We inspect galleries in metal mines, where loose roof and bad air keep people out. We need a battery-driven tracked inspection robot, driven by radio or by itself, with lights and sensors on a folding mast.

1. Twelve robots a year, built by our own workshop, which cuts, folds, welds and machines metal. Special tooling is acceptable only for pieces that repeat by the hundred.
2. It passes a 900 mm door and, with the mast folded, a beam 760 mm above the floor.
3. It turns on the spot in a gallery 1.4 m wide.
4. Stones 90 mm high pass under its belly.
5. It weighs no more than 70 kg without payload, and four people can lift it by hand with gloves on.
6. It travels at 0.5 m/s, and climbs, turns and parks on a 20° ramp. It holds there with the power off.
7. It carries 2 kg of instruments beside the lights, on four M5 screws at 100 × 26 mm, and 3 kg on the deck, which we rearrange without drilling.
8. It runs for 2 hours at an average draw of 300 W from a 24 V battery that is charged in place.
9. The head carries white lights, an orange beacon, a stereo camera and a lidar. A separate camera serves the driver.
10. Raised, the main lights stand at least 700 mm above the floor and look from 60° up to 45° down.
11. Striking the roof with the head must not break the mast's drive.
12. The galleries are wet, muddy and dusty, but free of explosive gas. We hose the robot down after each shift.
13. One stop button on top halts every movement, even if one of its circuits fails. Lights and radio stay on.
14. Our crews adjust the tracks underground with hand tools.

## Design

## What the ramp and the gallery ask

I take 63 kg for the robot and 5 kg of payload: 68 kg, or 667 N.

- **Climbing at 20°:** 667 × sin 20° = 228 N. Rolling resistance, taken as 15% of the load on the floor, adds 94 N. That is 161 N a track.
- **Turning on the spot:** the tracks lie on the floor over 670 mm and stand 590 mm apart. With a friction of 0.7, the turn takes 0.7 × 667 × 0.67 / 4 = 78 N m, or 133 N a track.
- **Both together:** about 294 N a track.

## Where the sprocket goes

Stones of 90 mm must pass below, so the hull's underside lies at 112 mm. The hull is 470 mm wide between two 110 mm tracks.

| Choice | Taken | Rejected, and why |
|---|---|---|
| Driven wheel | High at the front, axis at 220 mm | Low front wheel, axis at 91 mm: the 90 mm bearing flange would hang 46 mm above the floor. Rear wheel, 129 mm pitch radius: it needs twice the torque, and its axle must slide to tension the chain |
| Motors | Right-angle gear heads, motors side by side | Straight units: each side has 104 mm from gearbox face to centre line, and motor, brake and encoder alone take 155 mm |
| Mast | Folding | Fixed: the lidar's top is 89 mm above the main light's middle, so lights at 700 mm put it at 789 mm, over the 760 mm limit |
| Track tension | Springs with draw screws | Rigid screws: a wedged stone has nothing to push back |

The high sprocket costs chain wrap: only 65°, or about six of its 32 teeth.

## Driving the tracks

Each motor gives 0.95 N m. Through 40:1 at 80% efficiency that is 30 N m at 75 rpm. At the sprocket's 64.8 mm pitch radius this makes 463 N and 0.51 m/s. The peak is 60 N m, or 926 N. The 1.5 N m motor brake holds about as much, against 114 N a track on the ramp.

A jaw coupling drives a 20 mm stainless shaft in two 6004 bearings. The bearing housing's outer end sits in an eye of the inner track plate, so the track frame takes the brunt of the chain pull. The chains' middle lies 43 mm outside that eye, so the nose still holds about 0.7 of the pull, the other way. A lip seal closes the housing, behind a greased labyrinth with a 0.5 mm gap.

## Keeping the chain on six teeth

Two strands of 08B chain carry 40 rubber cleats a track. Two die springs pull each rear axle back. Each is compressed by 9 mm at 123 N/mm, so it pulls 1,107 N, and each chain run carries about the same. The peak drive pull leaves 181 N on the slack side.

The axle can recoil by 10 mm over a stone. Then the draw screws' tips meet the roots of the plates' forks, with the springs at 19 of their rated 19.2 mm. The axle can also move back by 13 mm as the chain wears.

Polyethylene guides carry the chain rollers along the upper and lower runs.

## Lifting a head that may hit the roof

The mast is 45 × 90 slotted profile, with 370 mm from shoulder to tilt axis. It rests at 28° above level and swings through 90°. With 335 mm the lights would miss their 700 mm when they look 60° up: the light bar would sink to 678 mm and the flood light to 669 mm. At rest the tilt servo's round end stands 27 mm in front of its guard, whose tip therefore ends 7 mm under the servo. The guard shields only what lies behind it, and leaves the round end open to a knock from the front. That stays open until the guard gets a lip round the servo's front.

The heaviest lift is off the rest. Head, servo and payload, about 4 kg at 370 × cos 28° = 327 mm, take 12.8 N m, and the profile about 2.7 N m. With the head tilted forward I estimate 19 N m, still to be tested. The drive is rated at 20 N m and peaks at 35.

The gearmotor's 225:1 and the belt's 48/18 give 600:1. A friction limiter in the large pulley slips at 42 N m. The gearbox then sees 42 × 18/48 = 16 N m of its rated 30.

For the tilt, 2 kg at 71 mm takes 1.4 N m, and the head itself about as much. The servo gives 5 N m and has a brake.

## Materials and processes at twelve a year

| Pieces | Material | Process, and what it asks |
|---|---|---|
| Hull tub, walls, nose cover | 5052 sheet, mostly 3 mm | Laser, brake, TIG; threads are cut in welded bars after welding |
| Track plates, deck, brackets, trays | 5052 sheet | Laser, some folded; the inner track plate's eye is milled |
| Nose cheeks, shoulder cheeks, belt plate | 6061 plate | Laser, then bearing seats and pilots machined |
| Mast, base beam, post, rails | 6063 slotted profile | Sawn; slots take nuts anywhere |
| Housings, motor mounts, hubs | 6061 bar | Turned; both seats of a housing in one chucking |
| Drive shafts | 420 stainless | Turned, seal track hardened, seats ground |
| Sprockets | C45 steel | Laser with stock, teeth milled, hardened |
| Idler discs | 7075 | Laser with stock, teeth milled, hard anodised |
| Chain guides | HDPE | Milled |
| Cleats | Rubber on 6061 bars | Compression moulded; 960 a year justify a mould |
| Belt guard | PA12 | Powder printed; no tool for twelve |

Your workshop can do the cutting, folding, welding and machining. Moulding, printing, hardening, anodising, zinc plating and painting have to be ordered outside.

## Keeping water out

The tub is folded as one U, so floor and sides meet without a seam. EPDM gaskets lie under the deck and behind the front wall. Screws through the hull have O-rings under their heads. Threads in the bars outside the hull are blind. Mast and head leads end in sealed deck sockets, no two of which mate alike.

## Power and the stop

The battery holds 24 V × 30 Ah = 720 Wh. The stop button has two contacts. One feeds the drive contactor's coil. The other feeds the drivers' safe-torque-off inputs and the tilt servo's relay. Either one stops both tracks, shoulder and tilt, and closes their brakes. Computer, radio and lights have their own supply.

Two 7 mm leads loop round the front of the tilt axis with slack for its whole range. The servo's lead crosses the axis outside the yoke, so it only bends.

## Building and servicing

1. Weld the hull, then tap its bars.
2. Build the nose with both drives and screw it to the hull.
3. Fit battery and electronics.
4. Build each track on a fixture, slide it over its shaft and bolt it on.
5. Build the mast on the bench, fit it to the deck, and lay the deck on.
6. Add the camera plate, the tilt servo and the head, plug in the leads, and screw the deck down.

Leads under the deck have service loops, so it lifts by 250 mm to be unplugged. The crew resets a track by turning its draw screws until the springs measure 55 mm, and no more: at 56 mm the peak pull leaves only 58 N on the slack side, under the 8% (74 N) that so little wrap needs.

## Check against the brief

| Need | Verdict |
|---|---|
| 900 mm door | Met: 794 mm over the side tubes' screws |
| 760 mm beam | Met: 701 mm at the lidar |
| Turn in 1.4 m | Met: rear corners 350 mm out and 503 mm behind the pivot, chain worn, sweep a 1.23 m circle |
| 90 mm stones | Met: 107 mm under the belly screws |
| 70 kg | Met by estimate: the pieces add up to about 63 kg; to be weighed |
| Lifting by hand | To be tested with gloves: a 480 mm tube along each side stands 34 mm off the track plate, 28 mm at two screw heads |
| 0.5 m/s | Met: 0.51 m/s |
| 20° ramp | Met on force: 463 N against 294 N. Grip to be tested, but by this sum the turn is missed: at a friction of 0.7 a track holds 219 N, enough to climb, and to park while both chains stay on, but short of the 294 N for a turn. The ground guides must be bowed so that a track bears on 150 mm at most, which takes 161 + 133 × 150 / 670 = 191 N. Their curve has still to be worked out: I put the loaded robot's centre of mass about 230 mm up, so on the ramp its weight falls 230 × tan 20° = 84 mm downhill, past the 75 mm that the bow bears on. The turn itself, and how much the robot then rocks, have to be tested |
| Payload | Met: 2 kg on the head's M5 pattern, 3 kg on slotted rails |
| 2 hours | Met with a new battery: 720 / 300 = 2.4 h. Two hours take 600 Wh, so it must be replaced once it has aged to 83% |
| Charging in place | Met: socket in the rear wall |
| Lights and sensors | Met: all on the head, with the driving camera on the post |
| Lights at 700 mm | Met on new cleats with the mast upright: 808 mm with the head level, and at 60° up 713 mm at the light bar and 704 mm at the flood light. Crowns worn by 7 mm bring the flood light down to 697 mm, so the mast must grow by 3 mm or the cleats be changed at 4 mm of wear |
| 60° up to 45° down | Met: with the mast upright the range starts at 107° up and goes on to straight down, but there the head sees mostly deck |
| Roof strike | Met for the gearbox by the limiter; to be tested on the whole mast. The tilt servo has no limiter: with mast and head upright, a push at the lidar's top that makes the shoulder slip puts 42 × 200 / 570 = 15 N m on it, over its 10 N m peak. It needs a limiter of its own |
| Hosing down | To be tested, but first the shoulder's gearmotor and encoder, the lamps, beacon, lidar, aerials and stop station need a sealing grade in their orders: they stand in the open, and none is specified yet |
| Stop | Met by the circuit; each channel is tested on every robot |
| Track adjustment | Met: two hexagon screws a track |

Weak spots, of which I accept only the second:

- The sprocket has little wrap and there is no chain keeper, so chain tension must be checked regularly. On the ramp that isn't enough: a track whose chain jumps off loses its brake, and the other's 219 N of grip can't hold 228 N, so parking there is missed too. A keeper over the cleats' sloping ends must hold the chain on its teeth, not one over their crowns: a roller passes a tooth after rising 7 mm, and the floor can wear that much off a crown. Where it bears has still to be worked out: a cleat worn by 7 mm is flat out to 45 mm from the track's middle, but its aluminium bar ends at 42 mm, so the keeper would press on rubber alone. Its gap has to be tested with mud and stones.
- Changing the battery means undoing 26 deck screws, which charging in place makes rare.

The model that follows still has straight ground guides and no chain keeper, no limiter at the tilt servo and no lip on its guard. All four hold up its release: the keeper because people may stand below the robot, the guides because you asked for a turn on the ramp, the limiter and the lip because a knock can break the servo. The missing sealing grades hold it up too, because you hose the robot down.

design.py (build123d, millimetres) builds the pieces and their assembly, and ends with product, the parts list, where each made piece names the folder of its shop programs. Part 1 of 5:

FILE: design.py
"""Tracked mine inspection robot with a folding light mast. x runs across, y to the rear, z up."""
import math

from build123d import *


# ---------------------------------------------------------------- standard sizes
SIDES = (-1, 1)  # left, right
UP, DOWN, FRONT, REAR, LEFT, RIGHT = (0, 0, 1), (0, 0, -1), (0, -1, 0), (0, 1, 0), (-1, 0, 0), (1, 0, 0)
ON_BASE = (Align.CENTER, Align.CENTER, Align.MIN)
PITCH = {3: 0.5, 4: 0.7, 5: 0.8, 6: 1, 8: 1.25, 10: 1.5, 12: 1.75}
CORE = {3: 2.5, 4: 3.3, 5: 4.2, 6: 5, 8: 6.8, 12: 10.2}  # tap drills
CLEAR = {3: 3.4, 4: 4.5, 5: 5.5, 6: 6.6, 8: 9, 12: 13.5}  # clearance holes
CAP_HEAD = {3: (5.5, 2.5), 4: (7, 3), 5: (8.5, 4), 6: (10, 5), 12: (18, 10)}  # ISO 4762: head, key
BUTTON_HEAD = {3: (5.7, 2), 4: (7.6, 2.5), 5: (9.5, 3), 6: (10.5, 4), 8: (14, 5)}  # ISO 7380: head, key
SUNK_HEAD = {4: (8.96, 2.5)}  # ISO 10642: head, key
HEXAGON_HEAD = {6: (10, 4), 8: (13, 5.3)}  # ISO 4017: flats, high
BEARINGS = {"6001": (12, 28, 8), "6002": (15, 32, 9), "6004": (20, 42, 12), "6804": (20, 32, 7), "6903": (17, 30, 7)}  # bore, outside, width
# One ring of each bearing is pressed and the other slides: k6 and H7 on the drive shafts, g6 and N7 elsewhere.
SEAT = {size: outside + (0.01 if size == "6004" else -0.02 if outside >= 30 else -0.01) for size, (_, outside, _) in BEARINGS.items()}
JOURNAL = {size: bore + (0.01 if size == "6004" else -0.01) for size, (bore, _, _) in BEARINGS.items()}
LEAD_IN = 0.5  # chamfer on turned edges
PLAY = 0.04  # a pilot is this much under its bore
SHEET, BEND_R = 3, 3  # hull, cover and bracket sheet, and its inside radius
THIN, THIN_R = 2, 2  # tray and strap sheet

# ---------------------------------------------------------------- hull
HULL_W, HULL_FRONT, HULL_REAR = 470, -256, 340
FLOOR_Z, RIM_Z = 112, 270
HULL_L, HULL_Y, HULL_H = HULL_REAR - HULL_FRONT, (HULL_REAR + HULL_FRONT) / 2, RIM_Z - FLOOR_Z
INSIDE_W, INSIDE_Z = HULL_W - 2 * SHEET, FLOOR_Z + SHEET
TUB_FOLD = [(s * (HULL_W - SHEET) / 2, z) for s, z in ((-1, HULL_H), (-1, SHEET / 2), (1, SHEET / 2), (1, HULL_H))]
WALL_GASKET_T, WALL_GASKET_SQUEEZE = 3, 0.5  # between the tub's open end and the front wall
TUB_FRONT = HULL_FRONT + WALL_GASKET_T - WALL_GASKET_SQUEEZE
TUB_L, TUB_Y = HULL_REAR - TUB_FRONT, (HULL_REAR + TUB_FRONT) / 2
RIM_W, RIM_T = 16, 8
BAR_W, BAR_T, BAR_L, BAR_HOLES = 20, 15, 152, 136  # tapped bars that take the front wall and the track frames
BAR_THREAD, BAR_RUN_OUT = 11.5, 1.5  # blind, so that the hull stays tight; the drill goes so many pitches deeper
BAR_Z = RIM_Z - BAR_L / 2
CORNER_X = (INSIDE_W - BAR_W) / 2
SIDE_BAR_Y = (TUB_FRONT + BAR_W / 2, 135)
BAR_SCREW_Z = (BAR_Z - BAR_HOLES / 2, BAR_Z + BAR_HOLES / 2)
WALL_T, WALL_WINDOW, WALL_WINDOW_Z = 4, (330, 106), 201  # front wall
WALL_Y = HULL_FRONT - WALL_T
FLOOR_BAR_L, FLOOR_BAR_H, FLOOR_BAR_T = INSIDE_W - 2 * BAR_W, 25, 8  # welded along the floor's front edge, and screwed to the wall from inside the nose
FLOOR_BAR_SCREWS, HEAD_ROOM = [(80 * k, 133) for k in range(-2, 3)], 10  # x, z; holes for the heads of the lowest cheek screws
WALL_SCREWS = [(s * CORNER_X, z) for s in SIDES for z in BAR_SCREW_Z]
GASKET_T, GASKET_SQUEEZE = 2, 0.3
UNDER_DECK = RIM_Z + GASKET_T - GASKET_SQUEEZE
DECK_Z = UNDER_DECK + SHEET
DECK_SCREWS = [(s * (INSIDE_W - RIM_W) / 2, -190 + 80 * k) for s in SIDES for k in range(7)]
DECK_SCREWS += [(s * (50 + 72 * k), y) for y in (HULL_FRONT + 7, HULL_REAR - SHEET - RIM_W / 2) for s in SIDES for k in range(3)]  # the front row clears the post plate
REAR_PORTS = {"isolator": (150, 22), "breaker": (85, 12), "socket": (35, 20), "vent": (-150, 12)}  # x, hole
REAR_PORT_Z = 215

# ---------------------------------------------------------------- nose
NOSE_W, NOSE_CHEEK_T = 390, 10
NOSE_FOLD = [(WALL_Y, FLOOR_Z + SHEET / 2), (-296, FLOOR_Z + SHEET / 2), (-372, 197), (-356, RIM_Z + 0.5), (WALL_Y, RIM_Z + 0.5)]  # y, z of the sheet's middle
NOSE_BAR_W, NOSE_BAR_T, NOSE_BAR_L = 20, 8, NOSE_W - 2 * NOSE_CHEEK_T
NOSE_SCREW_X = [85 * k for k in range(-2, 3)]
NOSE_SCREW_Y = WALL_Y - NOSE_BAR_W / 2
FOAM_T, FOAM_GAP = 3, 2  # tape between cheeks and cover: free and squeezed
NOSE_STRIP_Z = (INSIDE_Z + GASKET_T - GASKET_SQUEEZE, NOSE_FOLD[-1][1] - SHEET / 2 - GASKET_T + GASKET_SQUEEZE)  # the bars' outer faces
CHEEK_SCREW_Z, CHEEK_SCREW_THREAD = (130, 215, 255), 12
CHEEK_SCREWS = [(s * (NOSE_W - NOSE_CHEEK_T) / 2, z) for s in SIDES for z in CHEEK_SCREW_Z]
RIB_T, RIB_W, RIB_ENDS, RIB_SCREW_IN = 6, 16, (-338, -284), 9  # a welded rib at each end gives the cover its shape, and is screwed to the cheek at every bend
COVER_LEAD = 1.2  # chamfer on the cover's rear edges, which leads them over the tape
NAMEPLATE, NAMEPLATE_R, NAMEPLATE_BEVEL, NAMEPLATE_UP = (125, 40), 10, 2, 41  # its middle lies this far up the face

# ---------------------------------------------------------------- tracks
TRACK_X, TRACK_W = 295, 110
CHAIN_PITCH, CHAIN_LINKS, CHAIN_PHASE = 12.7, 160, 3  # ISO 606 08B-1
ROLLER_D, CHAIN_INNER, CHAIN_PLATE, CHAIN_H, CHAIN_PIN, CHAIN_PIN_L = 8.5, 7.75, 1.5, 11.8, 4.45, 17
STRAND = 24  # each strand from the track's middle
LUG_TOP, LUG_W, LUG_HOLE, LUG_END = 8.9, 23, STRAND + 12.7, STRAND + 19  # ISO 606 08B bent lugs, wide form: over the pitch line, wide, hole and end from the track's middle
CLEAT_EVERY = 4
CLEAT_BAR = (10, 84, 8)  # inside the pad
RIVET_Y, RIVET_D, RIVET_HEAD = (-24, -9, 9, 24), 4, 7  # countersunk holes in the bar, which the rubber fills
PAD_W, PAD_TOP_W, PAD_H, PAD_END_H, PAD_CROWN = 20, 16, 17, 6, 56
SMALL_TEETH, LARGE_TEETH = 32, 64
DISC_T, DISC_BORE, DISC_PCD = 6, 40, 54
SEAT_R, SEAT_ANGLE, TOOTH_TIP = 4.35, 65, 2.5  # tooth gap: roller seat, half its angle, tip over the pitch circle
TOOTH_CHAMFER, TOOTH_CHAMFER_ANGLE = 1.6, 30  # ISO 606 side relief of the teeth
DOWEL_D, DOWEL_L, DOWEL_SLOT = 5, 50, (6, 5.05)  # one through each hub sets the teeth of its two discs in line; their slots run radially, since the spigot centres them
SMALL_SPOKES, LARGE_SPOKES = (8, 6, 33, 55), (6, 12, 38, 114)  # count, wide, from and to which radius
CLAMP_HOLES = (6, 234)  # in the rim of the large discs: count, circle
SMALL_R, LARGE_R = (CHAIN_PITCH / 2 / math.sin(math.pi / n) for n in (SMALL_TEETH, LARGE_TEETH))
DRIVE = Vector(-310, 220)  # y, z
FRONT_IDLER = Vector(-370, SMALL_R + LUG_TOP + PAD_H)
REAR_IDLER = Vector(300, LARGE_R + LUG_TOP + PAD_H)

# Turned pieces: (diameter, up to z) from z = 0; grooves are (diameter, from z, to z).
HUB_D, HUB_L = 64, 2 * STRAND + DISC_T
HUB_OUTSIDE = [(DISC_BORE - PLAY, DISC_T), (HUB_D, HUB_L - DISC_T), (DISC_BORE - PLAY, HUB_L)]
HUB_FLANGE = 10
HUB_WAIST = (36, DISC_T + HUB_FLANGE, HUB_L - DISC_T - HUB_FLANGE)
IDLER_HUB_INSIDE = [(SEAT["6002"], 9), (28, HUB_L - 9), (SEAT["6002"], HUB_L)]
DRIVE_HUB_BORE, HUB_KEYWAY = 17, (5, 10.8)  # DIN 6885: wide, from the axis

FRAME_T, FRAME_GAP = 4, 82
FRAME_OUT = FRAME_GAP / 2 + FRAME_T
FRAME_FRONT = [(160, 277), (-328, 277), (-356, 252), (-356, 196), (-392, 76), (-285, 34), (175, 34)]  # both plates' outline, up to their tails
FRAME_TAILS = [(360, 43), (332, 30)]  # inner and outer plate: the end, and half its height
FRAME_WINDOWS = [[(-231, 238), (-231, 56), (-140, 56)], [(-222, 255), (-121, 56), (11, 56), (112, 255)], [(30, 56), (122, 56), (122, 238)],
                 [(148, 56), (172, 56), (234, 92), (234, 218), (148, 260)], [(-350, 84), (-282, 56), (-256, 56), (-256, 112)], [(-361, 104), (-264, 131), (-294, 176), (-337, 182)]]
OUTER_WINDOW = [(-340, 245), (-340, 197), (-284, 191), (-256, 148), (-256, 262), (-322, 262)]  # in the outer plate only, where it lets in the wheel screw
# Two bars on each side of the hull hold the inner plate's tail, above and below the rear axle
TAIL_BAR, TAIL_BAR_L, TAIL_HOLES, TAIL_ACCESS = 15, 113, (97, 56), 12
TAIL_MOUNTS = [REAR_IDLER + (s * TAIL_HOLES[0] / 2, t * TAIL_HOLES[1] / 2) for s in SIDES for t in SIDES]

# The front run leans back, so the chain wraps the drive sprocket by only 65 degrees, and its slack side must keep 8% of the pull.
# The rear axle slides in a fork of each plate, drawn back by two springs: 1107 N in the chain, of which the peak pull of 926 N leaves 181
# It recoils until the draw screws' tips meet the forks' roots, which keeps the springs within their rated stroke
FORK_X, FORK_W, FORK_FROM, FORK_END, PLATE_GROOVE = FRAME_OUT - FRAME_T / 2, 22, 270, FRAME_TAILS[1][0], FRAME_T + 0.3
SLIDER, SLIDER_WEB, SLIDER_BORES = (26, 30, 16), FORK_W - 0.2, (15.1, 8.2)  # grooved for the fork, so that it carries side loads both ways; bores for axle and screw
BLOCK, BLOCK_GROOVE, BLOCK_SPIGOT = (36, 20, 15), 6, (12, 5)  # the tension block straddles the fork's end, and is the spring's seat; its spigot centres the spring
SPRING, SPRING_FREE, SPRING_FITTED, SPRING_RATE = (12.5, 25), 64, 55, 123  # ISO 10243, heavy: bore and outside; lengths; N/mm. The draw screw sets the fitted length.
SPRING_Y = FORK_END - BLOCK_GROOVE + BLOCK[2]
SEAT_END = (FRAME_GAP - HUB_L) / 2  # from a frame plate to a bearing
FRONT_AXLE_OUTSIDE = [(JOURNAL["6002"], SEAT_END + 9), (18, FRAME_GAP - SEAT_END - 9), (JOURNAL["6002"], FRAME_GAP)]
FRONT_AXLE_GROOVES = [(14.3, z, z + 1.1) for z in (SEAT_END - 1.1, FRAME_GAP - SEAT_END)]  # DIN 471
AXLE_END = FORK_X + SLIDER[2] / 2 - FRAME_GAP / 2  # the rear axle runs on through its sliders
REAR_AXLE_L = FRAME_GAP + 2 * AXLE_END
REAR_AXLE_OUTSIDE = [*[(d, z + AXLE_END) for d, z in FRONT_AXLE_OUTSIDE[:2]], (JOURNAL["6002"], REAR_AXLE_L)]
REAR_AXLE_GROOVES = [(d, a + AXLE_END, b + AXLE_END) for d, a, b in FRONT_AXLE_GROOVES]
END_WASHERS = {8: (8.4, 23, 4), 6: (6.4, 17, 3), 4: (4.3, 15, 1.5)}  # on the shafts' ends: bore, outside, thick
END_THREAD = 18  # M6 in the ends of axles and spacers

GUIDE_L, GUIDE_T, GUIDE_PITCH, GUIDE_HOLE = 340, 20, 140, 14.2
GUIDE_UP, GUIDE_DOWN, RIDGE_W, RIDGE_H, GUIDE_RAMP = 13.5, 11, 6.5, 3, (20, 4)  # ridge and back, from the holes
GROUND_GUIDE_L, LIP_UP, LIP_T, LIP_FLARE = 500, 21, 8, (20, 3)  # from wheel to wheel; its lip hangs beside the chain
UPPER_GUIDE = Vector(-55, DRIVE.Y + SMALL_R - ROLLER_D / 2 - GUIDE_UP)
LOWER_GUIDE = Vector(-55, LUG_TOP + PAD_H + ROLLER_D / 2 + GUIDE_UP)
GUIDE_HOLES = [(s * GUIDE_PITCH, 0) for s in SIDES]
GROUND_GUIDE_HOLES = [(k * GUIDE_PITCH, 0) for k in (-1.5, -0.5, 0.5, 1.5)]
UPPER_SPACERS = [UPPER_GUIDE + p for p in GUIDE_HOLES]
LOWER_SPACERS = [LOWER_GUIDE + p for p in GROUND_GUIDE_HOLES]
SPACER_OUTSIDE = [(14, GUIDE_T), (18, FRAME_GAP - GUIDE_T), (14, FRAME_GAP)]
FRAME_MOUNTS = [Vector(y, z) for y in SIDE_BAR_Y for z in BAR_SCREW_Z]
SLEEVE_D, SLEEVE_WALL = 12, 2.5  # one tube for frame sleeves, side rods and belt spacers

SIDE_TUBE_X, SIDE_TUBE_D, SIDE_TUBE_WALL, SIDE_TUBE_L = 383, 18, 4, 480
TUBE_EDGE = 0.8  # chamfer at its open ends, inside and out
ROD_SEAT, HEAD_SEAT, SEAT_D = 5.5, 8, 12.2  # flat seats in the tube's outer wall, beyond the bore, from its axis
SIDE_ROD_L = SIDE_TUBE_X + ROD_SEAT - TRACK_X - FRAME_OUT

# ---------------------------------------------------------------- track drives
HOUSING_D, FLANGE_D, FLANGE_T, FLANGE_PCD = 54, 90, 8, 78
MOUNT_D, MOUNT_BORE, MOUNT_L, MOUNT_FLOOR = 68, 62, 73, 7
GEARBOX_PILOT, GEARBOX_PCD, GEARBOX_SHAFT = 40, 52, 14  # 60 mm planetary class, four M5
HOUSING_L, SPIGOT = 90, 3
HOUSING_X = NOSE_W / 2 - NOSE_CHEEK_T - FLANGE_T - SPIGOT
GEARBOX_X = HOUSING_X + SPIGOT - MOUNT_L
DRIVE_BEARING_Z, SEAL_Z = (7, 62), 76.5  # in the housing
HOUSING_OUTSIDE = [(MOUNT_BORE - PLAY, SPIGOT), (FLANGE_D, SPIGOT + FLANGE_T), (HOUSING_D - PLAY, HOUSING_L)]
LABYRINTH_D, LABYRINTH_GAP = 45, 0.5  # the dirt shield runs in the housing's mouth; the gap is packed with grease
HOUSING_INSIDE = [(SEAT["6004"], DRIVE_BEARING_Z[1] + 12), (32, SEAL_Z), (35, SEAL_Z + 7.5), (LABYRINTH_D, HOUSING_L)]  # the third step is the seat of a 20 x 35 x 7 seal
O_RING_Z = 16
O_RING_GROOVE = (51, O_RING_Z - 1.35, O_RING_Z + 1.35)
HOUSING_SEAMS = [(HOUSING_D - 1.6, z, z + 1.2) for z in (40, 60)]
CIRCLIP_T, CIRCLIP_W, CIRCLIP_LUG, CIRCLIP_HOLE, CIRCLIP_GAP = 1.75, 4.1, 5.9, 2.5, 7.1  # DIN 472 42 x 1.75; its lugs lie 1.25 behind the coupling's hub
CIRCLIP_GROOVE = (44.5, DRIVE_BEARING_Z[0] - CIRCLIP_T - 0.1, DRIVE_BEARING_Z[0])
MOUNT_OUTSIDE = [(MOUNT_D, MOUNT_L - FLANGE_T), (FLANGE_D, MOUNT_L)]
MOUNT_INSIDE = [(GEARBOX_PILOT, MOUNT_FLOOR), (MOUNT_BORE, MOUNT_L)]
COUPLING_D, COUPLING_HUB, COUPLING_GAP, COUPLING_BOSS = 55, 25, 18, (34, 18)
COUPLING_X, COUPLING_L = GEARBOX_X + 6, 2 * COUPLING_HUB + COUPLING_GAP
COUPLING_BORES, SET_SCREW_L, SET_SCREW_Z = (GEARBOX_SHAFT, 20), 8, 10
KEY_HOLE, KEY_HOLE_Z = 12, COUPLING_X + SET_SCREW_Z - GEARBOX_X  # in the mount, for the set screw's key
SHAFT_X = COUPLING_X + COUPLING_HUB + COUPLING_GAP - 2  # its end stands in the spider
SHIELD_T, SHIELD_SKIRT = 4, 5  # between the shaft's shoulder and the hub; its skirt reaches into the housing
SHIELD_L = SHIELD_SKIRT + SHIELD_T
SHIELD_LEAD_IN = 0.3  # in its bore, where a wider chamfer would take away the seat on the shaft's shoulder
SHIELD_OUTSIDE = [(LABYRINTH_D - 2 * LABYRINTH_GAP, SHIELD_SKIRT), (40, SHIELD_L)]
SHIELD_INSIDE, SHIELD_GROOVE = [(20.1, SHIELD_SKIRT), (DRIVE_HUB_BORE + 0.1, SHIELD_L)], (41, 1.5, 3.5)
WHEEL_SEAT = TRACK_X - HUB_L / 2 - SHAFT_X
SHAFT_L, SHAFT_THREAD = WHEEL_SEAT + HUB_L - 1, 20
SHAFT_OUTSIDE = [(JOURNAL["6004"], HOUSING_X + DRIVE_BEARING_Z[0] + 12 - SHAFT_X), (25, HOUSING_X + DRIVE_BEARING_Z[1] - SHAFT_X), (JOURNAL["6004"], WHEEL_SEAT - SHIELD_T), (DRIVE_HUB_BORE - 0.02, SHAFT_L)]
SHAFT_KEYS = [(6, 25, 14, 6.5), (5, 45, WHEEL_SEAT + HUB_L / 2 - 1, 5.5)]  # wide, long, middle, floor from the axis
GEARBOX_KEY = (5, 25, 18.5, 4)
MOTOR_D, MOTOR_OFFSET, MOTOR_STACK = 60, 66, (50, 150, 185, 205)  # ends of gearbox, motor, brake and encoder

# ---------------------------------------------------------------- deck rails and mast
RAIL, RAIL_L, RAIL_Y, RAIL_END_X = 30, 440, (-223, 232), 190
RAIL_SLOT = [(4.1, 0), (4.1, 2.2), (8.25, 2.2), (8.25, 4.8), (4.05, 9)]  # slot 8, half of it: across, deep
RAIL_CAP_T, RAIL_THREAD = 6, 18  # end caps of the rear rail
BEAM_W, BEAM_H, BEAM_CORE = 90, 45, 10.2
BEAM_SLOT = [(5, 0), (5, 4.5), (10.5, 4.5), (10.5, 10), (7, 13.5)]  # slot 10
SLOT_X = BEAM_H / 2
RAIL_TOP = DECK_Z + RAIL
BEAM_Z, BEAM_FRONT, BEAM_L = RAIL_TOP + BEAM_H / 2, -246, 216
SHOULDER = Vector(75, BEAM_Z)  # y, z
MAST_ANGLE, MAST_END, MAST_REACH = 28, 395, 370  # at rest; to the end and to the tilt axis
KNUCKLE_FRONT, KNUCKLE_BACK, KNUCKLE_WEB, KNUCKLE_BORE, KNUCKLE_CBORE, MAST_THREAD = 40, 18, 12, 17.05, 20, 22
TILT = SHOULDER + Vector(-MAST_REACH, 0).rotate(Axis.Z, -MAST_ANGLE)
CHEEK_T, CHEEK_RELIEF, CHEEK_FRONT, CHEEK_PAD_END = 10, 1, -110, -32
CHEEK_IN = BEAM_W / 2 + CHEEK_RELIEF
CHEEK_SCREW_Y, CHEEK_LIP, CHEEK_SLOT = (-95, -50), 26, (-75, 50, 22)  # slot: from the shoulder, between centres, wide
FOOT_ANGLE, FOOT_ANGLE_T, FOOT_ANGLE_L, FOOT_ANGLE_HOLE = 35, 5, 28, BEAM_H / 2  # they hold the mast on the rails and the post on the beam, screwed from above
END_STOP_ANGLE, END_STOP_ARM, END_STOP_EAR = 93, 60, 22  # a buffered bar between the cheeks meets the mast just past its range
END_STOP_D, END_STOP_RUBBER = 14, (22, 84)
END_STOP = Vector(END_STOP_ARM, -(BEAM_H + END_STOP_RUBBER[0]) / 2).rotate(Axis.Z, 180 - MAST_ANGLE - END_STOP_ANGLE)  # from the shoulder
BELT_PITCH, BELT_TEETH, BELT_W, PULLEY_TEETH = 5, 80, 25, (48, 18)  # 5MGT
BELT_SPAN, BELT_RISE = 115, 4  # between the pulleys; degrees over level
ARM_MOTOR = SHOULDER + Vector(BELT_SPAN, 0).rotate(Axis.Z, BELT_RISE)
ARM_MOTOR_D, ARM_MOTOR_PILOT, ARM_MOTOR_PCD, ARM_MOTOR_STACK = 52, 24, 40, (92, 177, 217, 240)  # ends of gearbox, motor, brake and encoder
MOTOR_EYE, MOTOR_RING = 56, 72  # in the cheeks
BELT_PLATE_X, BELT_PLATE_T, BELT_PLATE_R = 107, 8, (44, 30)
BELT_X = BELT_PLATE_X + BELT_PLATE_T + 3  # inner face of the pulleys
BELT_TRAVEL = 3  # of the motor in its slots
PULLEY_L, PULLEY_HUB = BELT_W + 4, (BELT_W - 2, BELT_W + 2)  # each washer lies in a recess
# The large pulley is gripped between the linings of a torque limiter, which slips at 42 N m, 16 at the gearbox
SLIP_D, SLIP_BARREL, SLIP_FLANGE, SLIP_WEB, SLIP_PLATE, SLIP_L = 56, 25, 4, 10, 3, 33
LINING, SLIP_SPRING, SLIP_NUT = (25.2, SLIP_D, 2.5), (25.4, 50, 2, 2.8), (38, 7)  # the disc spring is 3.4 high when free, and presses with 3.2 kN at 2.8
LINING_Z = (SLIP_FLANGE, SLIP_FLANGE + LINING[2] + SLIP_WEB)
SLIP_PLATE_Z = LINING_Z[1] + LINING[2]
# The small pulley's boss runs in a bearing of its own, in a strap that stands on a post between the belt's runs
PULLEY_BOSS = [(23, PULLEY_L, PULLEY_L + 1), (JOURNAL["6804"], PULLEY_L + 1, PULLEY_L + 8)]
STRAP_POST, STRAP_POST_AT, STRAP_POST_HOLES = (42, 12, BELT_X - BELT_PLATE_X - BELT_PLATE_T + PULLEY_BOSS[0][2]), 65, 28
PULLEY_STRAP_T, PULLEY_STRAP_W, PULLEY_STRAP_EYE, PULLEY_STRAP_LIP, PULLEY_STRAP_SINK = 8, 16, 42, 29, (10, 4)
PULLEY_STRAP_SCREWS = [(STRAP_POST_AT + s * STRAP_POST_HOLES / 2, 0) for s in SIDES]
BELT_POST, BELT_POST_AT, BELT_POST_HOLES = (12, 35), 62, 23  # it carries the jack screw that tensions the belt
BELT_PLATE_HOLES = [(-30, 0), (152, 0), *[(BELT_POST_AT, s * BELT_POST_HOLES / 2) for s in SIDES]]  # along the belt: two spacers, then the post
BELT_SPACERS = [SHOULDER + Vector(p).rotate(Axis.Z, BELT_RISE) for p in BELT_PLATE_HOLES]
BELT_PLATE_EAR, BELT_PLATE_SINK, JACK_L, JACK_Z = 22, (10, 3), 40, 10  # the jack screw lies this far behind the plate
BELT_SPACER_L = BELT_PLATE_X - BEAM_W / 2 - CHEEK_T
GUARD_H, GUARD_R, GUARD_WALL, GUARD_HOLE, GUARD_SCREWS = 44, 9, 2, 9, [(50, s * 17) for s in SIDES]  # screws: along the belt from the shoulder, and across
PULLEY_SHIM = (15.05, 21, 1)  # gives the pulley a face to bear on
ARM_SHAFT_X = BEAM_W / 2 + CHEEK_T - 1  # its right end
ARM_SHAFT_OUTSIDE = [(JOURNAL["6903"], ARM_SHAFT_X + BELT_X - PULLEY_SHIM[2]), (14.98, ARM_SHAFT_X + BELT_X + PULLEY_HUB[0] - 1)]
ARM_KEY = (5, 20, ARM_SHAFT_X + BELT_X + 10.5, 4.5)
ARM_MOTOR_SEAT = BELT_X - BELT_PLATE_X  # from the gearbox's face to the small pulley
ARM_MOTOR_SHAFT, ARM_MOTOR_KEY = ARM_MOTOR_SEAT + PULLEY_HUB[1] - 1, (4, 20, ARM_MOTOR_SEAT + 13, 3.5)
SPRING_PIN_D = 6  # nominal diameter: that of the drilled hole
SPRING_PIN_L = 40
SPRING_PIN_WALL = 1.2  # wall thickness
SPRING_PIN_CHAMFER = 1.3  # length of the tapered ends
SPRING_PIN_SLOT = 0.72  # slot width, fitted
MAGNET = (6, 3)
ENCODER_SCREWS = 46

POST_Y = RAIL_Y[0] - RAIL / 2 + BEAM_H / 2
REST_PAD = (86, 46, 5)
POST_L = (SHOULDER.X - POST_Y) * math.tan(math.radians(MAST_ANGLE)) - (BEAM_H / 2 + REST_PAD[2]) / math.cos(math.radians(MAST_ANGLE)) - BEAM_H / 2
PLATE_T, PLATE_Y = 4, RAIL_Y[0] - RAIL / 2
PLATE_FOOT_W, PLATE_Z = 148, (280, 300, 348, 460)  # bottom, top of the foot, top of the slope, top
PLATE_EAR = (76, 402, 452)  # x to, z from, z to
PLATE_SCREWS = [(s * SLOT_X, z) for z in (372, 448) for s in SIDES]
FOOT_SCREWS = [(s * 60, DECK_Z + RAIL / 2) for s in SIDES]
FIN_OUTLINE = [(46, 400), (104, 400), (130, 436), (94, 450), (73, 466), (46, 452)]  # x, z; the hollow edge runs through the fourth point, and the tip ends 7 under the resting servo
FIN_SCREWS = [(53, 440), (68, 433)]
CAMERA_BOX, CAMERA_Z, CAMERA_EYE = (88, 38, 24), 422, 20
CAMERA_POCKET, CAMERA_EARS, CAMERA_LEAD, CAMERA_LEAD_AT = (36, 28, 14), 27, 8, (-5, 7)
CAMERA_BOX_THREAD, CAMERA_THREAD = 10, 6
CAMERA_BOX_HOLES = [(s * SLOT_X, 5) for s in SIDES]  # the heads lie in the post's slots
CAMERA_BOX_SCREWS = [(x, CAMERA_Z + y) for x, y in CAMERA_BOX_HOLES]
CLAMP_AT, CLAMP_EYES = 150, 18  # cable clamp on the mast
CLIP_EYES = [(-112, 18, 270), (-92, 46, 270)]  # yellow clip: x, over the mast, along it

# ---------------------------------------------------------------- head, from the tilt axis
# From the junction box each lead loops round the front of the tilt axis, with slack for the whole tilt
LEAD_LOOPS = {"Head": [(-80, 40, 80), (-100, 0, 70), (-120, -10, 15)], "Data": [(-95, 54, 80), (-120, 5, 65), (-110, 5, 0)]}
YOKE_W, YOKE_TOP, YOKE_HALF, YOKE_EYE_R, HORN_PCD = 166, 39, 34, 22, 22
YOKE_FOLD = [(s * (YOKE_W - SHEET) / 2, z) for s, z in ((-1, -YOKE_EYE_R), (-1, YOKE_TOP - SHEET / 2), (1, YOKE_TOP - SHEET / 2), (1, -YOKE_EYE_R))]
YOKE_IN = YOKE_W / 2 - SHEET
TILT_RANGE = [-45, 180 - MAST_ANGLE]  # straight down from the upright mast
BEACON_Y, BEACON_BASE, BEACON_SCREWS = -64, (66, 21), 40
BEACON_LENS = [(0, 0), (38, 0), (38, 3), (26, 14), (25, 43), (19, 46), (18, 73), (15, 76), (0, 76)]
STEREO, STEREO_BASE = (44, 40, 28), 122  # one eye each side of the beacon
STEREO_FRONT = BEACON_Y - BEACON_LENS[1][0]  # level with the beacon's rim, so that neither eye sees it
STEREO_Y, STEREO_HOLES = STEREO_FRONT + STEREO[1] / 2, [(0, t * 10) for t in SIDES]
STEREO_SCREWS = [(s * STEREO_BASE / 2 + x, STEREO_Y + y) for s in SIDES for x, y in STEREO_HOLES]
TONGUE_W = 148
SHELF_W, SHELF_TOP, SHELF_END, UPRIGHT_Y, BRACKET_FRONT = 130, 102, 158, 30, -24
BRACKET_SCREWS = [(s * 56, y) for s in SIDES for y in (-15, 13)]
PAYLOAD_Z, PAYLOAD_HOLES = 71, (100, 26)  # a payload stands in the bay behind the beacon, on four M5 through the upright
BRACKET_FOLD = [(BRACKET_FRONT, YOKE_TOP + SHEET / 2), (UPRIGHT_Y, YOKE_TOP + SHEET / 2), (UPRIGHT_Y, SHELF_TOP - SHEET / 2), (SHELF_END, SHELF_TOP - SHEET / 2)]
LIGHT_BAR, LIGHT_BAR_Y, LIGHT_SCREWS = (264, 22, 18), 46, 100
FLOOD, FLOOD_Y, FLOOD_FOOT = (135, 28, 38), 73, 19
LIDAR, LIDAR_Y, LIDAR_SCREWS = (62, 62, 58), 124, 44
LIDAR_RISE = 40  # its dome looks over the lamps, down to 23 degrees under level
JUNCTION, JUNCTION_Z, JUNCTION_SCREWS = (64, 30, 28), 76, 44
TILT_BORE, SERVO_PILOT = 12, (10, 5)  # one pin through the mast carries the bearing and centres the servo
TILT_PIN_OUTSIDE = [(SERVO_PILOT[0] - 0.02, SERVO_PILOT[1]), *[(d, SERVO_PILOT[1] + BEAM_W + z) for d, z in ((TILT_BORE + 0.02, 0), (17, 17), (JOURNAL["6001"], 25))]]
TILT_HOUSING_L, TILT_HOUSING_D, TILT_HOUSING_PCD, TILT_HOUSING_THREAD = 18, 42, 33, 7
TILT_HOUSING_INSIDE = [(24, TILT_HOUSING_L - 8), (SEAT["6001"], TILT_HOUSING_L)]
SERVO, SERVO_FOOT, SERVO_SCREWS = (90, 40, 32), 4, (79, 101)

# ---------------------------------------------------------------- on the deck
STOP_AT, STOP_BOX, STOP_BASE_H, STOP_H, STOP_RISE, STOP_SCREWS = (163, 10), 68, 32, 53, 31, [(-20, -25), (20, 25)]
AERIALS, AERIAL_HOLE = [(s * 195, 290) for s in SIDES], 12
DECK_SOCKETS = {"Head": (-92, 98), "Data": (-68, 117), "Camera": (-80, -160), "Motor": (185, 90), "Encoder": (150, 75)}
# Coupling thread, coding, poles, amps a pole. No plug enters another's socket
CONNECTORS = {"Head": (16, "", 7, 5), "Data": (12, "A", 8, 2), "Camera": (12, "D", 4, 4), "Motor": (23, "", 12, 7.5), "Encoder": (12, "B", 5, 4)}
SHELLS = {12: (1, 16, 20, 4, 20), 16: (0.75, 20, 24, 4, 21), 23: (1, 20, 28, 12, 27)}  # by coupling thread: its pitch, mounting thread, flange and its height, the plug's ring
SOCKET_TAIL, SOCKET_ROOM, PLUG_REACH, PLUG_RING, PLUG_TOP = 15, 9, 8.5, 10, 50  # tail and top: under and over the deck's face
ELBOW_Z, ELBOW_L = 42, 45  # the motor's plug is angled
GLAND_HOLE = 16

# ---------------------------------------------------------------- in the hull
BATTERY, BATTERY_Y, BATTERY_PAD, PAD_SQUEEZE = (250, 165, 110), 10, 6, 2
STRAP_X, STRAP_W, STRAP_FOOT = 80, 30, 20
STRAP_H = BATTERY_PAD - PAD_SQUEEZE + BATTERY[2] + THIN / 2
STRAP_HALF = BATTERY[1] / 2 + 1 + THIN / 2
STRAP_FOLD = [(-STRAP_HALF - STRAP_FOOT, THIN / 2), (-STRAP_HALF, THIN / 2), (-STRAP_HALF, STRAP_H), (STRAP_HALF, STRAP_H), (STRAP_HALF, THIN / 2), (STRAP_HALF + STRAP_FOOT, THIN / 2)]
STRAP_SCREW = STRAP_HALF + 11
STRAP_STUD = (5, 16)  # flush-head studs, pressed into the floor with sealant
STRAP_SCREWS = [(s * STRAP_X, BATTERY_Y + t * STRAP_SCREW) for s in SIDES for t in SIDES]
CRADLE_FOLD = [(s * (BATTERY[0] / 2 + 1 + THIN / 2), z) for s, z in ((-1, 25), (-1, THIN / 2), (1, THIN / 2), (1, 25))]
CRADLE_L, CRADLE_WINDOW = 2 * (STRAP_HALF + STRAP_FOOT), (170, 110)
BATTERY_Z = INSIDE_Z + THIN + BATTERY_PAD - PAD_SQUEEZE
TRAY, TRAY_AT, BUFFER = (330, 170), (-50, 215), (15, 15)
TRAY_Z = INSIDE_Z + BUFFER[1]
TRAY_WINDOWS = [(134, 70), (64, 64)]  # under the board and the computer
TRAY_FEET = [(TRAY_AT[0] + s * (TRAY[0] / 2 - 10), TRAY_AT[1] + t * (TRAY[1] / 2 - 10)) for s in SIDES for t in SIDES]
BOARD, BOARD_T, BOARD_AT, BOARD_HOLES, STANDOFF_L = (160, 90), 1.6, (15, 240), (150, 80), 12
BOARD_Z = TRAY_Z + THIN + STANDOFF_L
BOARD_SCREWS = [(BOARD_AT[0] + s * BOARD_HOLES[0] / 2, BOARD_AT[1] + t * BOARD_HOLES[1] / 2) for s in SIDES for t in SIDES]
BOARD_PLUGS = {"drive": (56, 37), "supply": (24, 37), "converter": (6, 37), "link": (-64, 37), "STO": (50, -37), "coil": (23, -37), "stop": (2, -37), "head": (-26, -37), "CAN": (-56, -37)}
SOCKET, HEADER_H = (12, 12, 8), 10  # on a bought unit; on the board
# Bought units: size, two or four M4 holes below, sockets on top, places, and the height that they stand on.
UNITS = {
    "driver": ((70, 110, 34), [(-26, -45), (26, 45), (26, -45), (-26, 45)], {"motor": (-18, -42), "STO": (0, -20), "sensor": (18, -42), "power": (-22, 42), "in": (2, 42), "out": (22, 42)}, [(-150, -175), (150, -175), (-185, -35)], INSIDE_Z),
    "converter": ((60, 75, 30), [(0, -28), (0, 28)], {"in": (18, 28), "computer": (0, 28), "radio": (-18, 28)}, [(-185, 75)], INSIDE_Z),
    "contactor": ((50, 60, 55), [(-16, -20), (16, 20)], {"in": (15, -18), "out": (-15, -18), "coil": (18, 20), "mirror": (-18, 20)}, [(192, -60)], INSIDE_Z),
    "block": ((56, 90, 24), [(0, -35), (0, 35)], {"plus": (0, -37), "minus": (-20, 5), "left": (-20, -20), "right": (20, -20), "shoulder": (20, 5), "drive": (-20, 36), "board": (20, 36)}, [(197, 45)], INSIDE_Z),
    "fuse": ((34, 70, 24), [(0, -25), (0, 25)], {"in": (0, -24), "out": (0, 24)}, [(170, 160)], INSIDE_Z),
    "charge": ((24, 50, 24), [(0, -15), (0, 15)], {"in": (0, -16), "out": (0, 16)}, [(135, 165)], INSIDE_Z),
    "computer": ((115, 110, 45), [(-40, -40), (40, 40), (40, -40), (-40, 40)], {"power": (-45, -45), "head": (-20, -45), "camera": (0, -45), "radio": (25, -45), "inertial": (45, -45), "link": (45, 40)}, [(-135, 215)], TRAY_Z + THIN),
    "radio": ((76, 44, 20), [(-28, 0), (28, 0)], {"data": (-28, -12), "power": (-8, -12), "left": (8, 12), "right": (28, 12)}, [(45, 160)], TRAY_Z + THIN),
    "inertial": ((36, 36, 20), [(-10, -10), (10, 10)], {"data": (0, 0)}, [(-30, 160)], TRAY_Z + THIN),
}
FLOOR_UNIT_SCREWS, TRAY_UNIT_SCREWS = ([(x + a, y + b) for _, holes, _, places, z in UNITS.values() if z == level for x, y in places for a, b in holes] for level in (INSIDE_Z, TRAY_Z + THIN))
UNIT_THREAD = 9


# ================================================================ geometry that several pieces use
def at(x, y, z, way=UP, x_dir=None):
    """A place whose own z points the given way."""
    return Location(Plane((x, y, z), (REAR if abs(way[0]) == 1 else RIGHT) if x_dir is None else x_dir, way))


def across(x, p, side=1, turn=0):
    """A place on an axis across the robot, through p = (y, z). Its z points to that side, its x to the rear or so many degrees above."""
    return at(x, p.X, p.Y, (side, 0, 0), Vector(REAR).rotate(Axis.X, turn))


def ring(diameter, count=4, start=45):
    """Points evenly round a bolt circle."""
    return [tuple(Vector(diameter / 2, 0).rotate(Axis.Z, start + 360 * k / count))[:2] for k in range(count)]


class Tapped(BasePartObject):
    """A blind tapped hole down from the place; its drill goes so many pitches deeper."""

    def __init__(self, m, depth, run_out=3):
        r, end = CORE[m] / 2, depth + run_out * PITCH[m]
        section = Face(Wire.make_polygon([(0, 0, 0), (m / 2, 0, 0), (m / 2, 0, -depth), (r, 0, -depth), (r, 0, -end), (0, 0, -end - 0.6 * r)]))
        super().__init__(Solid.revolve(section, 360, Axis.Z), mode=Mode.SUBTRACT)


def contour(steps, inside=False, lead_in=LEAD_IN):
    """The (radius, z) corners of a stepped outside or bore, with a lead-in on every edge that stands out."""
    points, start, way = [], 0, 1 if inside else -1
    for k, (d, end) in enumerate(steps):
        first, last = (not 0 <= n < len(steps) or (steps[n][0] - d) * way > 0 for n in (k - 1, k + 1))
        points += [(d / 2 + way * lead_in, start), (d / 2, start + lead_in)] if first else [(d / 2, start)]
        points += [(d / 2, end - lead_in), (d / 2 + way * lead_in, end)] if last else [(d / 2, end)]
        start = end
    return points


def half_section(outside, inside=None, grooves=(), inner_grooves=(), inner_lead_in=LEAD_IN):
    """The sketch that a turned piece is revolved from."""
    bore = contour(inside, True, inner_lead_in) if inside else [(0, 0), (0, outside[-1][1])]
    with BuildSketch(Plane.XZ) as sketch:
        Polygon(*contour(outside), *bore[::-1], align=None)
        for d, a, b in grooves:
            with Locations((d / 2, a)):
                Rectangle(d, b - a, align=Align.MIN, mode=Mode.SUBTRACT)
        for d, a, b in inner_grooves:
            with Locations((0, a)):
                Rectangle(d / 2, b - a, align=Align.MIN, mode=Mode.SUBTRACT)
    return sketch.sketch


def beside(fold, distance):
    """The corners of a line that runs this far to the left of a folded line."""
    points = [Vector(p) for p in fold]
    normals = [(b - a).normalized().rotate(Axis.Z, 90) for a, b in zip(points, points[1:])]
    return [p + (a + b) * (distance / (1 + a.dot(b))) for p, a, b in zip(points, normals[:1] + normals, normals + normals[-1:])]


def folded(fold, t=SHEET, r=BEND_R):
    """The section in x, z of a sheet that is bent along the given middle line."""
    left, right = beside(fold, t / 2), beside(fold, -t / 2)
    with BuildSketch(Plane.XZ) as sketch:
        add(Face(Wire.make_polygon(right + left[::-1])))
        for k in range(1, len(fold) - 1):
            turns_left = (left[k] - left[k - 1]).cross(left[k + 1] - left[k]).Z > 0
            for corner, radius in ((left[k], r if turns_left else r + t), (right[k], r + t if turns_left else r)):
                fillet(sketch.vertices().sort_by_distance(corner)[0], radius)
    return sketch.sketch


def rounded(corners, radius):
    """A polygon with round corners, facing up."""
    face = Face(Wire.make_polygon([Vector(p) for p in corners]))
    face = face if face.normal_at().Z > 0 else -face
    return face.fillet_2d(radius, face.vertices())


def two_circles(span, r0, r1):
    """Two circles along x and the tangents between them."""
    n = Vector(1, 0).rotate(Axis.Z, math.degrees(math.acos((r0 - r1) / span)))
    a, b = n * r0, Vector(span, 0) + n * r1
    with BuildSketch() as sketch:
        with BuildLine():
            ThreePointArc(a, (-r0, 0), (a.X, -a.Y))
            Line((a.X, -a.Y), (b.X, -b.Y))
            ThreePointArc((b.X, -b.Y), (span + r1, 0), b)
            Line(b, a)
        make_face()
    return sketch.sketch


def slotted(w, h, slot, voids, core):
    """The section of a slotted profile that is one or two cells wide."""
    cells = [(k + 0.5) * h - w / 2 for k in range(w // h)]
    groove = rounded([(a, -d) for a, d in [(slot[0][0], -1), *slot[1:]]] + [(-a, -d) for a, d in [*slot[:0:-1], (slot[0][0], -1)]], 0.5)
    with BuildSketch() as sketch:
        RectangleRounded(w, h, h / 15)
        with Locations(*[Pos(x, s * h / 2) * Rot(Z=90 - 90 * s) for x in cells for s in SIDES], *[Pos(s * w / 2, 0) * Rot(Z=-90 * s) for s in SIDES]):
            add(groove, mode=Mode.SUBTRACT)
        for x, y, a, b in voids:
            with Locations((x, y)):
                RectangleRounded(a, b, 1.5, mode=Mode.SUBTRACT)
        with Locations(*[(x, 0) for x in cells]):
            Circle(core / 2, mode=Mode.SUBTRACT)
    return sketch.sketch


def beam_section():
    voids = [(0, 0, 24, 19), *[(0, s * 16.5, 20, 8) for s in SIDES], *[(s * 39, t * 16.5, 8, 8) for s in SIDES for t in SIDES]]
    return slotted(BEAM_W, BEAM_H, BEAM_SLOT, voids, BEAM_CORE)


def rail_section():
    return slotted(RAIL, RAIL, RAIL_SLOT, [(s * 11.6, t * 11.6, 3.8, 3.8) for s in SIDES for t in SIDES], 6.8)


def tooth_gap(teeth, stock=0.0):
    """One gap on the +x axis: tip, end of the seat, root, end of the seat, tip."""
    pitch_r = CHAIN_PITCH / 2 / math.sin(math.pi / teeth)
    seat = Vector(pitch_r, 0) + Vector(stock - SEAT_R, 0).rotate(Axis.Z, -SEAT_ANGLE)
    flank = Vector(0, 1).rotate(Axis.Z, -SEAT_ANGLE)
    along = seat.dot(flank)
    tip = seat + flank * (math.sqrt(along**2 + (pitch_r + TOOTH_TIP + stock) ** 2 - seat.length**2) - along)
    return [Vector(tip.X, -tip.Y), Vector(seat.X, -seat.Y), Vector(pitch_r - SEAT_R + stock, 0), seat, tip]


def toothed(teeth, stock=0.0):
    """The outline of a sprocket."""
    gaps = [[p.rotate(Axis.Z, 360 * k / teeth) for p in tooth_gap(teeth, stock)] for k in range(teeth)]
    edges = []
    for (a, b, c, d, e), following in zip(gaps, gaps[1:] + gaps[:1]):
        edges += [Edge.make_line(a, b), Edge.make_three_point_arc(b, c, d), Edge.make_line(d, e), Edge.make_line(e, following[0])]
    return Face(Wire(edges))

def tooth_relief(teeth):
    """The section that is turned away from both sides of a sprocket's teeth."""
    tip = tooth_gap(teeth)[0].length + 1
    high = TOOTH_CHAMFER / math.tan(math.radians(TOOTH_CHAMFER_ANGLE)) + 1
    deep = high * math.tan(math.radians(TOOTH_CHAMFER_ANGLE))
    with BuildSketch(Plane.XZ) as sketch:
        Polygon((tip - high, 0), (tip, 0), (tip, deep), align=None)
        Polygon((tip - high, DISC_T), (tip, DISC_T - deep), (tip, DISC_T), align=None)
    return sketch.sketch


def loop(wheels, count, phase=0.0):
    """Where the pins of a chain, or the teeth of a belt, lie round wheels (centre, pitch radius, teeth) that follow clockwise."""
    pairs = list(zip(wheels, wheels[1:] + wheels[:1]))
    leaves = [math.degrees(math.atan2((b - a).Y, (b - a).X) + math.acos((r - q) / (b - a).length)) for (a, r, _), (b, q, _) in pairs]
    wraps = [(leaves[k - 1] - leaves[k]) % 360 * wheels[k][2] / 360 for k in range(len(wheels))]
    runs = [(a + Vector(r, 0).rotate(Axis.Z, angle), b + Vector(q, 0).rotate(Axis.Z, angle)) for ((a, r, _), (b, q, _)), angle in zip(pairs, leaves)]
    step = sum((b - a).length for a, b in runs) / (count - sum(wraps))

    def point(s):
        for k, (centre, r, teeth) in enumerate(wheels):
            if s <= wraps[k]:
                return centre + Vector(r, 0).rotate(Axis.Z, leaves[k - 1] - s * 360 / teeth)
            a, b = runs[k]
            s -= wraps[k]
            if s * step <= (b - a).length + 1e-6:
                return a + (b - a).normalized() * s * step
            s -= (b - a).length / step

    return [point((s + phase) % count) for s in range(count)]


def in_mesh(centre, points, teeth):
    """The smallest turn that sets a wheel's gaps on the pins or teeth."""
    p = min(points, key=lambda p: (p - centre).length) - centre
    return math.remainder(math.degrees(math.atan2(p.Y, p.X)), 360 / teeth)


PINS = loop([(DRIVE, SMALL_R, SMALL_TEETH), (REAR_IDLER, LARGE_R, LARGE_TEETH), (FRONT_IDLER, SMALL_R, SMALL_TEETH)], CHAIN_LINKS, CHAIN_PHASE)
LINKS = [Pos((p + q) / 2) * Rot(Z=math.degrees(math.atan2(q.Y - p.Y, q.X - p.X))) for p, q in zip(PINS, PINS[1:] + PINS[:1])]
PULLEY_R = [n * BELT_PITCH / 2 / math.pi for n in PULLEY_TEETH]
BELT_POINTS = loop([(Vector(0, 0), PULLEY_R[0], PULLEY_TEETH[0]), (Vector(BELT_SPAN, 0), PULLEY_R[1], PULLEY_TEETH[1])], BELT_TEETH)
COVER_FOLD = [(y - WALL_Y, z - FLOOR_Z) for y, z in NOSE_FOLD]


# ================================================================ hull
def make_hull_tub():
    with BuildPart() as tub:
        extrude(folded(TUB_FOLD), amount=TUB_L / 2, both=True)
        for d, points in ((CLEAR[4], FLOOR_UNIT_SCREWS + TRAY_FEET), (STRAP_STUD[0], STRAP_SCREWS)):
            with Locations(*[(x, y - TUB_Y, SHEET) for x, y in points]):
                Hole(d / 2, SHEET)
    return tub.part


def make_rear_wall():
    with BuildPart() as wall:
        with BuildSketch() as outline:
            Rectangle(INSIDE_W, RIM_Z - INSIDE_Z, align=(Align.CENTER, Align.MIN))
            fillet(outline.vertices().group_by(Axis.Y)[0], BEND_R)
            for x, d in REAR_PORTS.values():
                with Locations((x, REAR_PORT_Z - INSIDE_Z)):
                    Circle(d / 2 + 0.2, mode=Mode.SUBTRACT)
        extrude(amount=SHEET)
    return wall.part


def make_rim():
    length = HULL_L - SHEET
    with BuildPart() as rim:
        with BuildSketch():
            with Locations((0, -SHEET / 2)):
                Rectangle(INSIDE_W, length)
                RectangleRounded(INSIDE_W - 2 * RIM_W, length - 2 * RIM_W, 30, mode=Mode.SUBTRACT)
            with Locations(*[(s * CORNER_X, TUB_FRONT + BAR_T - HULL_Y) for s in SIDES]):
                Rectangle(BAR_W, 2 * BAR_T, align=(Align.CENTER, Align.MAX), mode=Mode.SUBTRACT)
        extrude(amount=RIM_T)
        with Locations(*[(x, y - HULL_Y) for x, y in DECK_SCREWS]):
            Hole(5 / 2)
    return rim.part


def make_hull_bar():
    with BuildPart() as bar:
        Box(BAR_W, BAR_L, BAR_T, align=ON_BASE)
        with Locations(*[(0, s * BAR_HOLES / 2, BAR_T) for s in SIDES]):
            Tapped(6, BAR_THREAD, BAR_RUN_OUT)
    return bar.part


def make_tail_bar():
    with BuildPart() as bar:
        Box(TAIL_BAR_L, TAIL_BAR, BAR_T, align=ON_BASE)
        with Locations(*[(s * TAIL_HOLES[0] / 2, 0, BAR_T) for s in SIDES]):
            Tapped(6, BAR_THREAD, BAR_RUN_OUT)
    return bar.part


def make_floor_bar():  # its y is the height over the floor
    with BuildPart() as bar:
        Box(FLOOR_BAR_L, FLOOR_BAR_H, FLOOR_BAR_T, align=(Align.CENTER, Align.MIN, Align.MIN))
        for d, points in ((5, FLOOR_BAR_SCREWS), (HEAD_ROOM, CHEEK_SCREWS[::3])):
            with Locations(*[(x, z - INSIDE_Z) for x, z in points]):
                Hole(d / 2)
    return bar.part


def wall_outline(cheek_hole):
    """The front wall with its screw holes; y is the height over the hull's underside."""
    with BuildSketch() as outline:
        Rectangle(HULL_W, HULL_H, align=(Align.CENTER, Align.MIN))
        fillet(outline.vertices().group_by(Axis.Y)[0], BEND_R + SHEET)
        for d, points in ((CLEAR[6], WALL_SCREWS), (CLEAR[5], FLOOR_BAR_SCREWS), (cheek_hole, CHEEK_SCREWS)):
            with Locations(*[(x, z - FLOOR_Z) for x, z in points]):
                Circle(d / 2, mode=Mode.SUBTRACT)
    return outline.sketch


def make_front_wall():
    with BuildPart() as wall:
        with BuildSketch():
            add(wall_outline(CLEAR[5]))
            with Locations((0, WALL_WINDOW_Z - FLOOR_Z)):
                RectangleRounded(*WALL_WINDOW, 6, mode=Mode.SUBTRACT)
        extrude(amount=WALL_T)
    return wall.part


def make_wall_gasket():  # a U that lies on the tub's edge, the floor bar and the corner bars
    with BuildPart() as gasket:
        with BuildSketch():
            add(wall_outline(HEAD_ROOM))
            with Locations((0, SHEET + FLOOR_BAR_H)):
                RectangleRounded(FLOOR_BAR_L, 2 * HULL_H, 3, align=(Align.CENTER, Align.MIN), mode=Mode.SUBTRACT)
        extrude(amount=WALL_GASKET_T)
    return gasket.part


def nose_outline(inset):
    """The room this far inside the nose cover, about the drive axis."""
    corners = [p - DRIVE for p in beside(NOSE_FOLD, -inset - SHEET / 2)]
    with BuildSketch() as outline:
        Polygon(*corners[::-1], align=None)
        fillet(outline.vertices().sort_by(Axis.X)[:3], BEND_R - inset)
    return outline.sketch


RIB_SCREWS = [p - DRIVE for p in beside(NOSE_FOLD, -RIB_SCREW_IN - SHEET / 2)[1:4]]


def make_nose_cheek():
    with BuildPart() as cheek:
        extrude(nose_outline(FOAM_GAP), amount=NOSE_CHEEK_T)
        Hole(HOUSING_D / 2)
        chamfer(cheek.edges().filter_by(GeomType.CIRCLE).filter_by(lambda e: e.radius > 20), LEAD_IN)
        with Locations(*ring(FLANGE_PCD)):
            Hole(CLEAR[5] / 2)
        with Locations(*[at(WALL_Y - DRIVE.X, z - DRIVE.Y, NOSE_CHEEK_T / 2, RIGHT) for z in CHEEK_SCREW_Z]):
            Tapped(5, CHEEK_SCREW_THREAD)
        with Locations(*[at(p.X, p.Y, z, way) for p in RIB_SCREWS for z, way in ((0, DOWN), (NOSE_CHEEK_T, UP))]):  # on both faces, so that it serves either side
            CounterSinkHole(CLEAR[4] / 2, SUNK_HEAD[4][0] / 2, counter_sink_angle=90)
    return cheek.part


def make_cover_rib():  # about the drive axis; it slides in over the housing's flange
    with BuildPart() as rib:
        with BuildSketch():
            add(nose_outline(0))
            add(rounded([p - DRIVE for p in beside(NOSE_FOLD, -RIB_W - SHEET / 2)], 3), mode=Mode.SUBTRACT)
            Circle(FLANGE_D / 2 + 2, mode=Mode.SUBTRACT)
            for y, way in zip(RIB_ENDS, (Align.MIN, Align.MAX)):
                with Locations((y - DRIVE.X, 0)):
                    Rectangle(HULL_H, HULL_H, align=(Align.MIN, way), mode=Mode.SUBTRACT)
        extrude(amount=RIB_T)
        with Locations(*RIB_SCREWS):
            Hole(4 / 2)
    return rib.part


def make_nose_bar():
    with BuildPart() as bar:
        Box(NOSE_BAR_L, NOSE_BAR_W, NOSE_BAR_T, align=ON_BASE)
        with Locations(*[(x, 0) for x in NOSE_SCREW_X]):
            Hole(5 / 2)
    return bar.part


def make_nose_gasket():
    with BuildPart() as gasket:
        Box(NOSE_BAR_L, NOSE_BAR_W, GASKET_T, align=ON_BASE)
        with Locations(*[(x, 0) for x in NOSE_SCREW_X]):
            Hole(CLEAR[5] / 2)
    return gasket.part


def make_nose_cover():
    with BuildPart() as cover:
        extrude(folded(COVER_FOLD), amount=NOSE_W / 2, both=True)
        chamfer(cover.edges().filter_by(Axis.Y).group_by(Axis.X)[-1].sort_by(Axis.Z)[1:3], COVER_LEAD)
        with Locations(*[(NOSE_SCREW_Y - WALL_Y, x) for x in NOSE_SCREW_X]):
            Hole(CLEAR[5] / 2)
    return cover.part


def make_nameplate():
    with BuildPart() as plate:
        with BuildSketch():
            RectangleRounded(*NAMEPLATE, NAMEPLATE_R)
        extrude(amount=SHEET)
        chamfer(plate.edges().group_by(Axis.Z)[-1], NAMEPLATE_BEVEL)
    return plate.part


def mounting(connector):
    """The thread that holds a deck socket."""
    return SHELLS[CONNECTORS[connector][0]][1]


def make_deck():
    holes = [(CLEAR[5], DECK_SCREWS), (GLAND_HOLE + 0.4, [STOP_AT]), (AERIAL_HOLE + 0.4, AERIALS),
             *[(mounting(name) + 0.3, [place]) for name, place in DECK_SOCKETS.items()],
             (CLEAR[4], [(STOP_AT[0] + x, STOP_AT[1] + y) for x, y in STOP_SCREWS]),
             (CLEAR[6], [(s * RAIL_END_X, y) for y in RAIL_Y for s in SIDES])]
    with BuildPart() as deck:
        with BuildSketch():
            with Locations((0, -WALL_T / 2)):
                RectangleRounded(HULL_W, HULL_L + WALL_T, 3)
            for d, points in holes:
                with Locations(*[(x, y - HULL_Y) for x, y in points]):
                    Circle(d / 2, mode=Mode.SUBTRACT)
        extrude(amount=SHEET)
    return deck.part


def make_deck_gasket():
    with BuildPart() as gasket:
        with BuildSketch():
            with Locations((0, -WALL_T / 2)):
                RectangleRounded(HULL_W, HULL_L + WALL_T, 3)
            with Locations((0, -SHEET / 2)):
                RectangleRounded(INSIDE_W - 2 * RIM_W, HULL_L - SHEET - 2 * RIM_W, 30, mode=Mode.SUBTRACT)
            with Locations(*[(x, y - HULL_Y) for x, y in DECK_SCREWS]):
                Circle(CLEAR[5] / 2, mode=Mode.SUBTRACT)
        extrude(amount=GASKET_T)
    return gasket.part


def make_deck_rail():
    with BuildPart() as rail:
        extrude(rail_section(), amount=RAIL_L / 2, both=True)
        with Locations(*[at(0, 0, s * RAIL_L / 2, (0, 0, s)) for s in SIDES]):  # M8 in the core hole
            Hole(8 / 2, RAIL_THREAD)
    return rail.part


# ================================================================ track drives
def keyseat(w, length, middle, floor):
    """The sketch of a keyseat in a shaft along z; it opens to +x."""
    with BuildSketch(Plane((floor, 0, middle), UP, RIGHT)) as seat:
        SlotOverall(length, w)
    return seat.sketch


def make_bearing_housing():
    with BuildPart() as housing:
        revolve(half_section(HOUSING_OUTSIDE, HOUSING_INSIDE, [O_RING_GROOVE, *HOUSING_SEAMS], [CIRCLIP_GROOVE]), Axis.Z)
        with Locations(*ring(FLANGE_PCD)):
            Hole(CLEAR[5] / 2)
    return housing.part


def make_motor_mount():
    with BuildPart() as mount:
        revolve(half_section(MOUNT_OUTSIDE, MOUNT_INSIDE), Axis.Z)
        with Locations(*ring(FLANGE_PCD)):
            Hole(5 / 2)
        with Locations(*ring(GEARBOX_PCD)):
            Hole(CLEAR[5] / 2)
        with Locations(at(-MOUNT_D / 2, 0, KEY_HOLE_Z, LEFT)):
            Hole(KEY_HOLE / 2, MOUNT_D / 2)
    return mount.part


def make_drive_shaft():
    with BuildPart() as shaft:
        revolve(half_section(SHAFT_OUTSIDE), Axis.Z)
        for key in SHAFT_KEYS:
            extrude(keyseat(*key), amount=10, mode=Mode.SUBTRACT)
        with Locations((0, 0, SHAFT_L)):
            Tapped(8, SHAFT_THREAD)
    return shaft.part


def make_dirt_shield():
    with BuildPart() as shield:
        revolve(half_section(SHIELD_OUTSIDE, SHIELD_INSIDE, [SHIELD_GROOVE], inner_lead_in=SHIELD_LEAD_IN), Axis.Z)
    return shield.part


DOWEL_AT = (DISC_PCD / 2, 0)


def make_idler_hub():
    with BuildPart() as hub:
        revolve(half_section(HUB_OUTSIDE, IDLER_HUB_INSIDE, [HUB_WAIST]), Axis.Z)
        with Locations(*ring(DISC_PCD)):
            Hole(5 / 2)
        with Locations(DOWEL_AT):
            Hole(DOWEL_D / 2)
    return hub.part
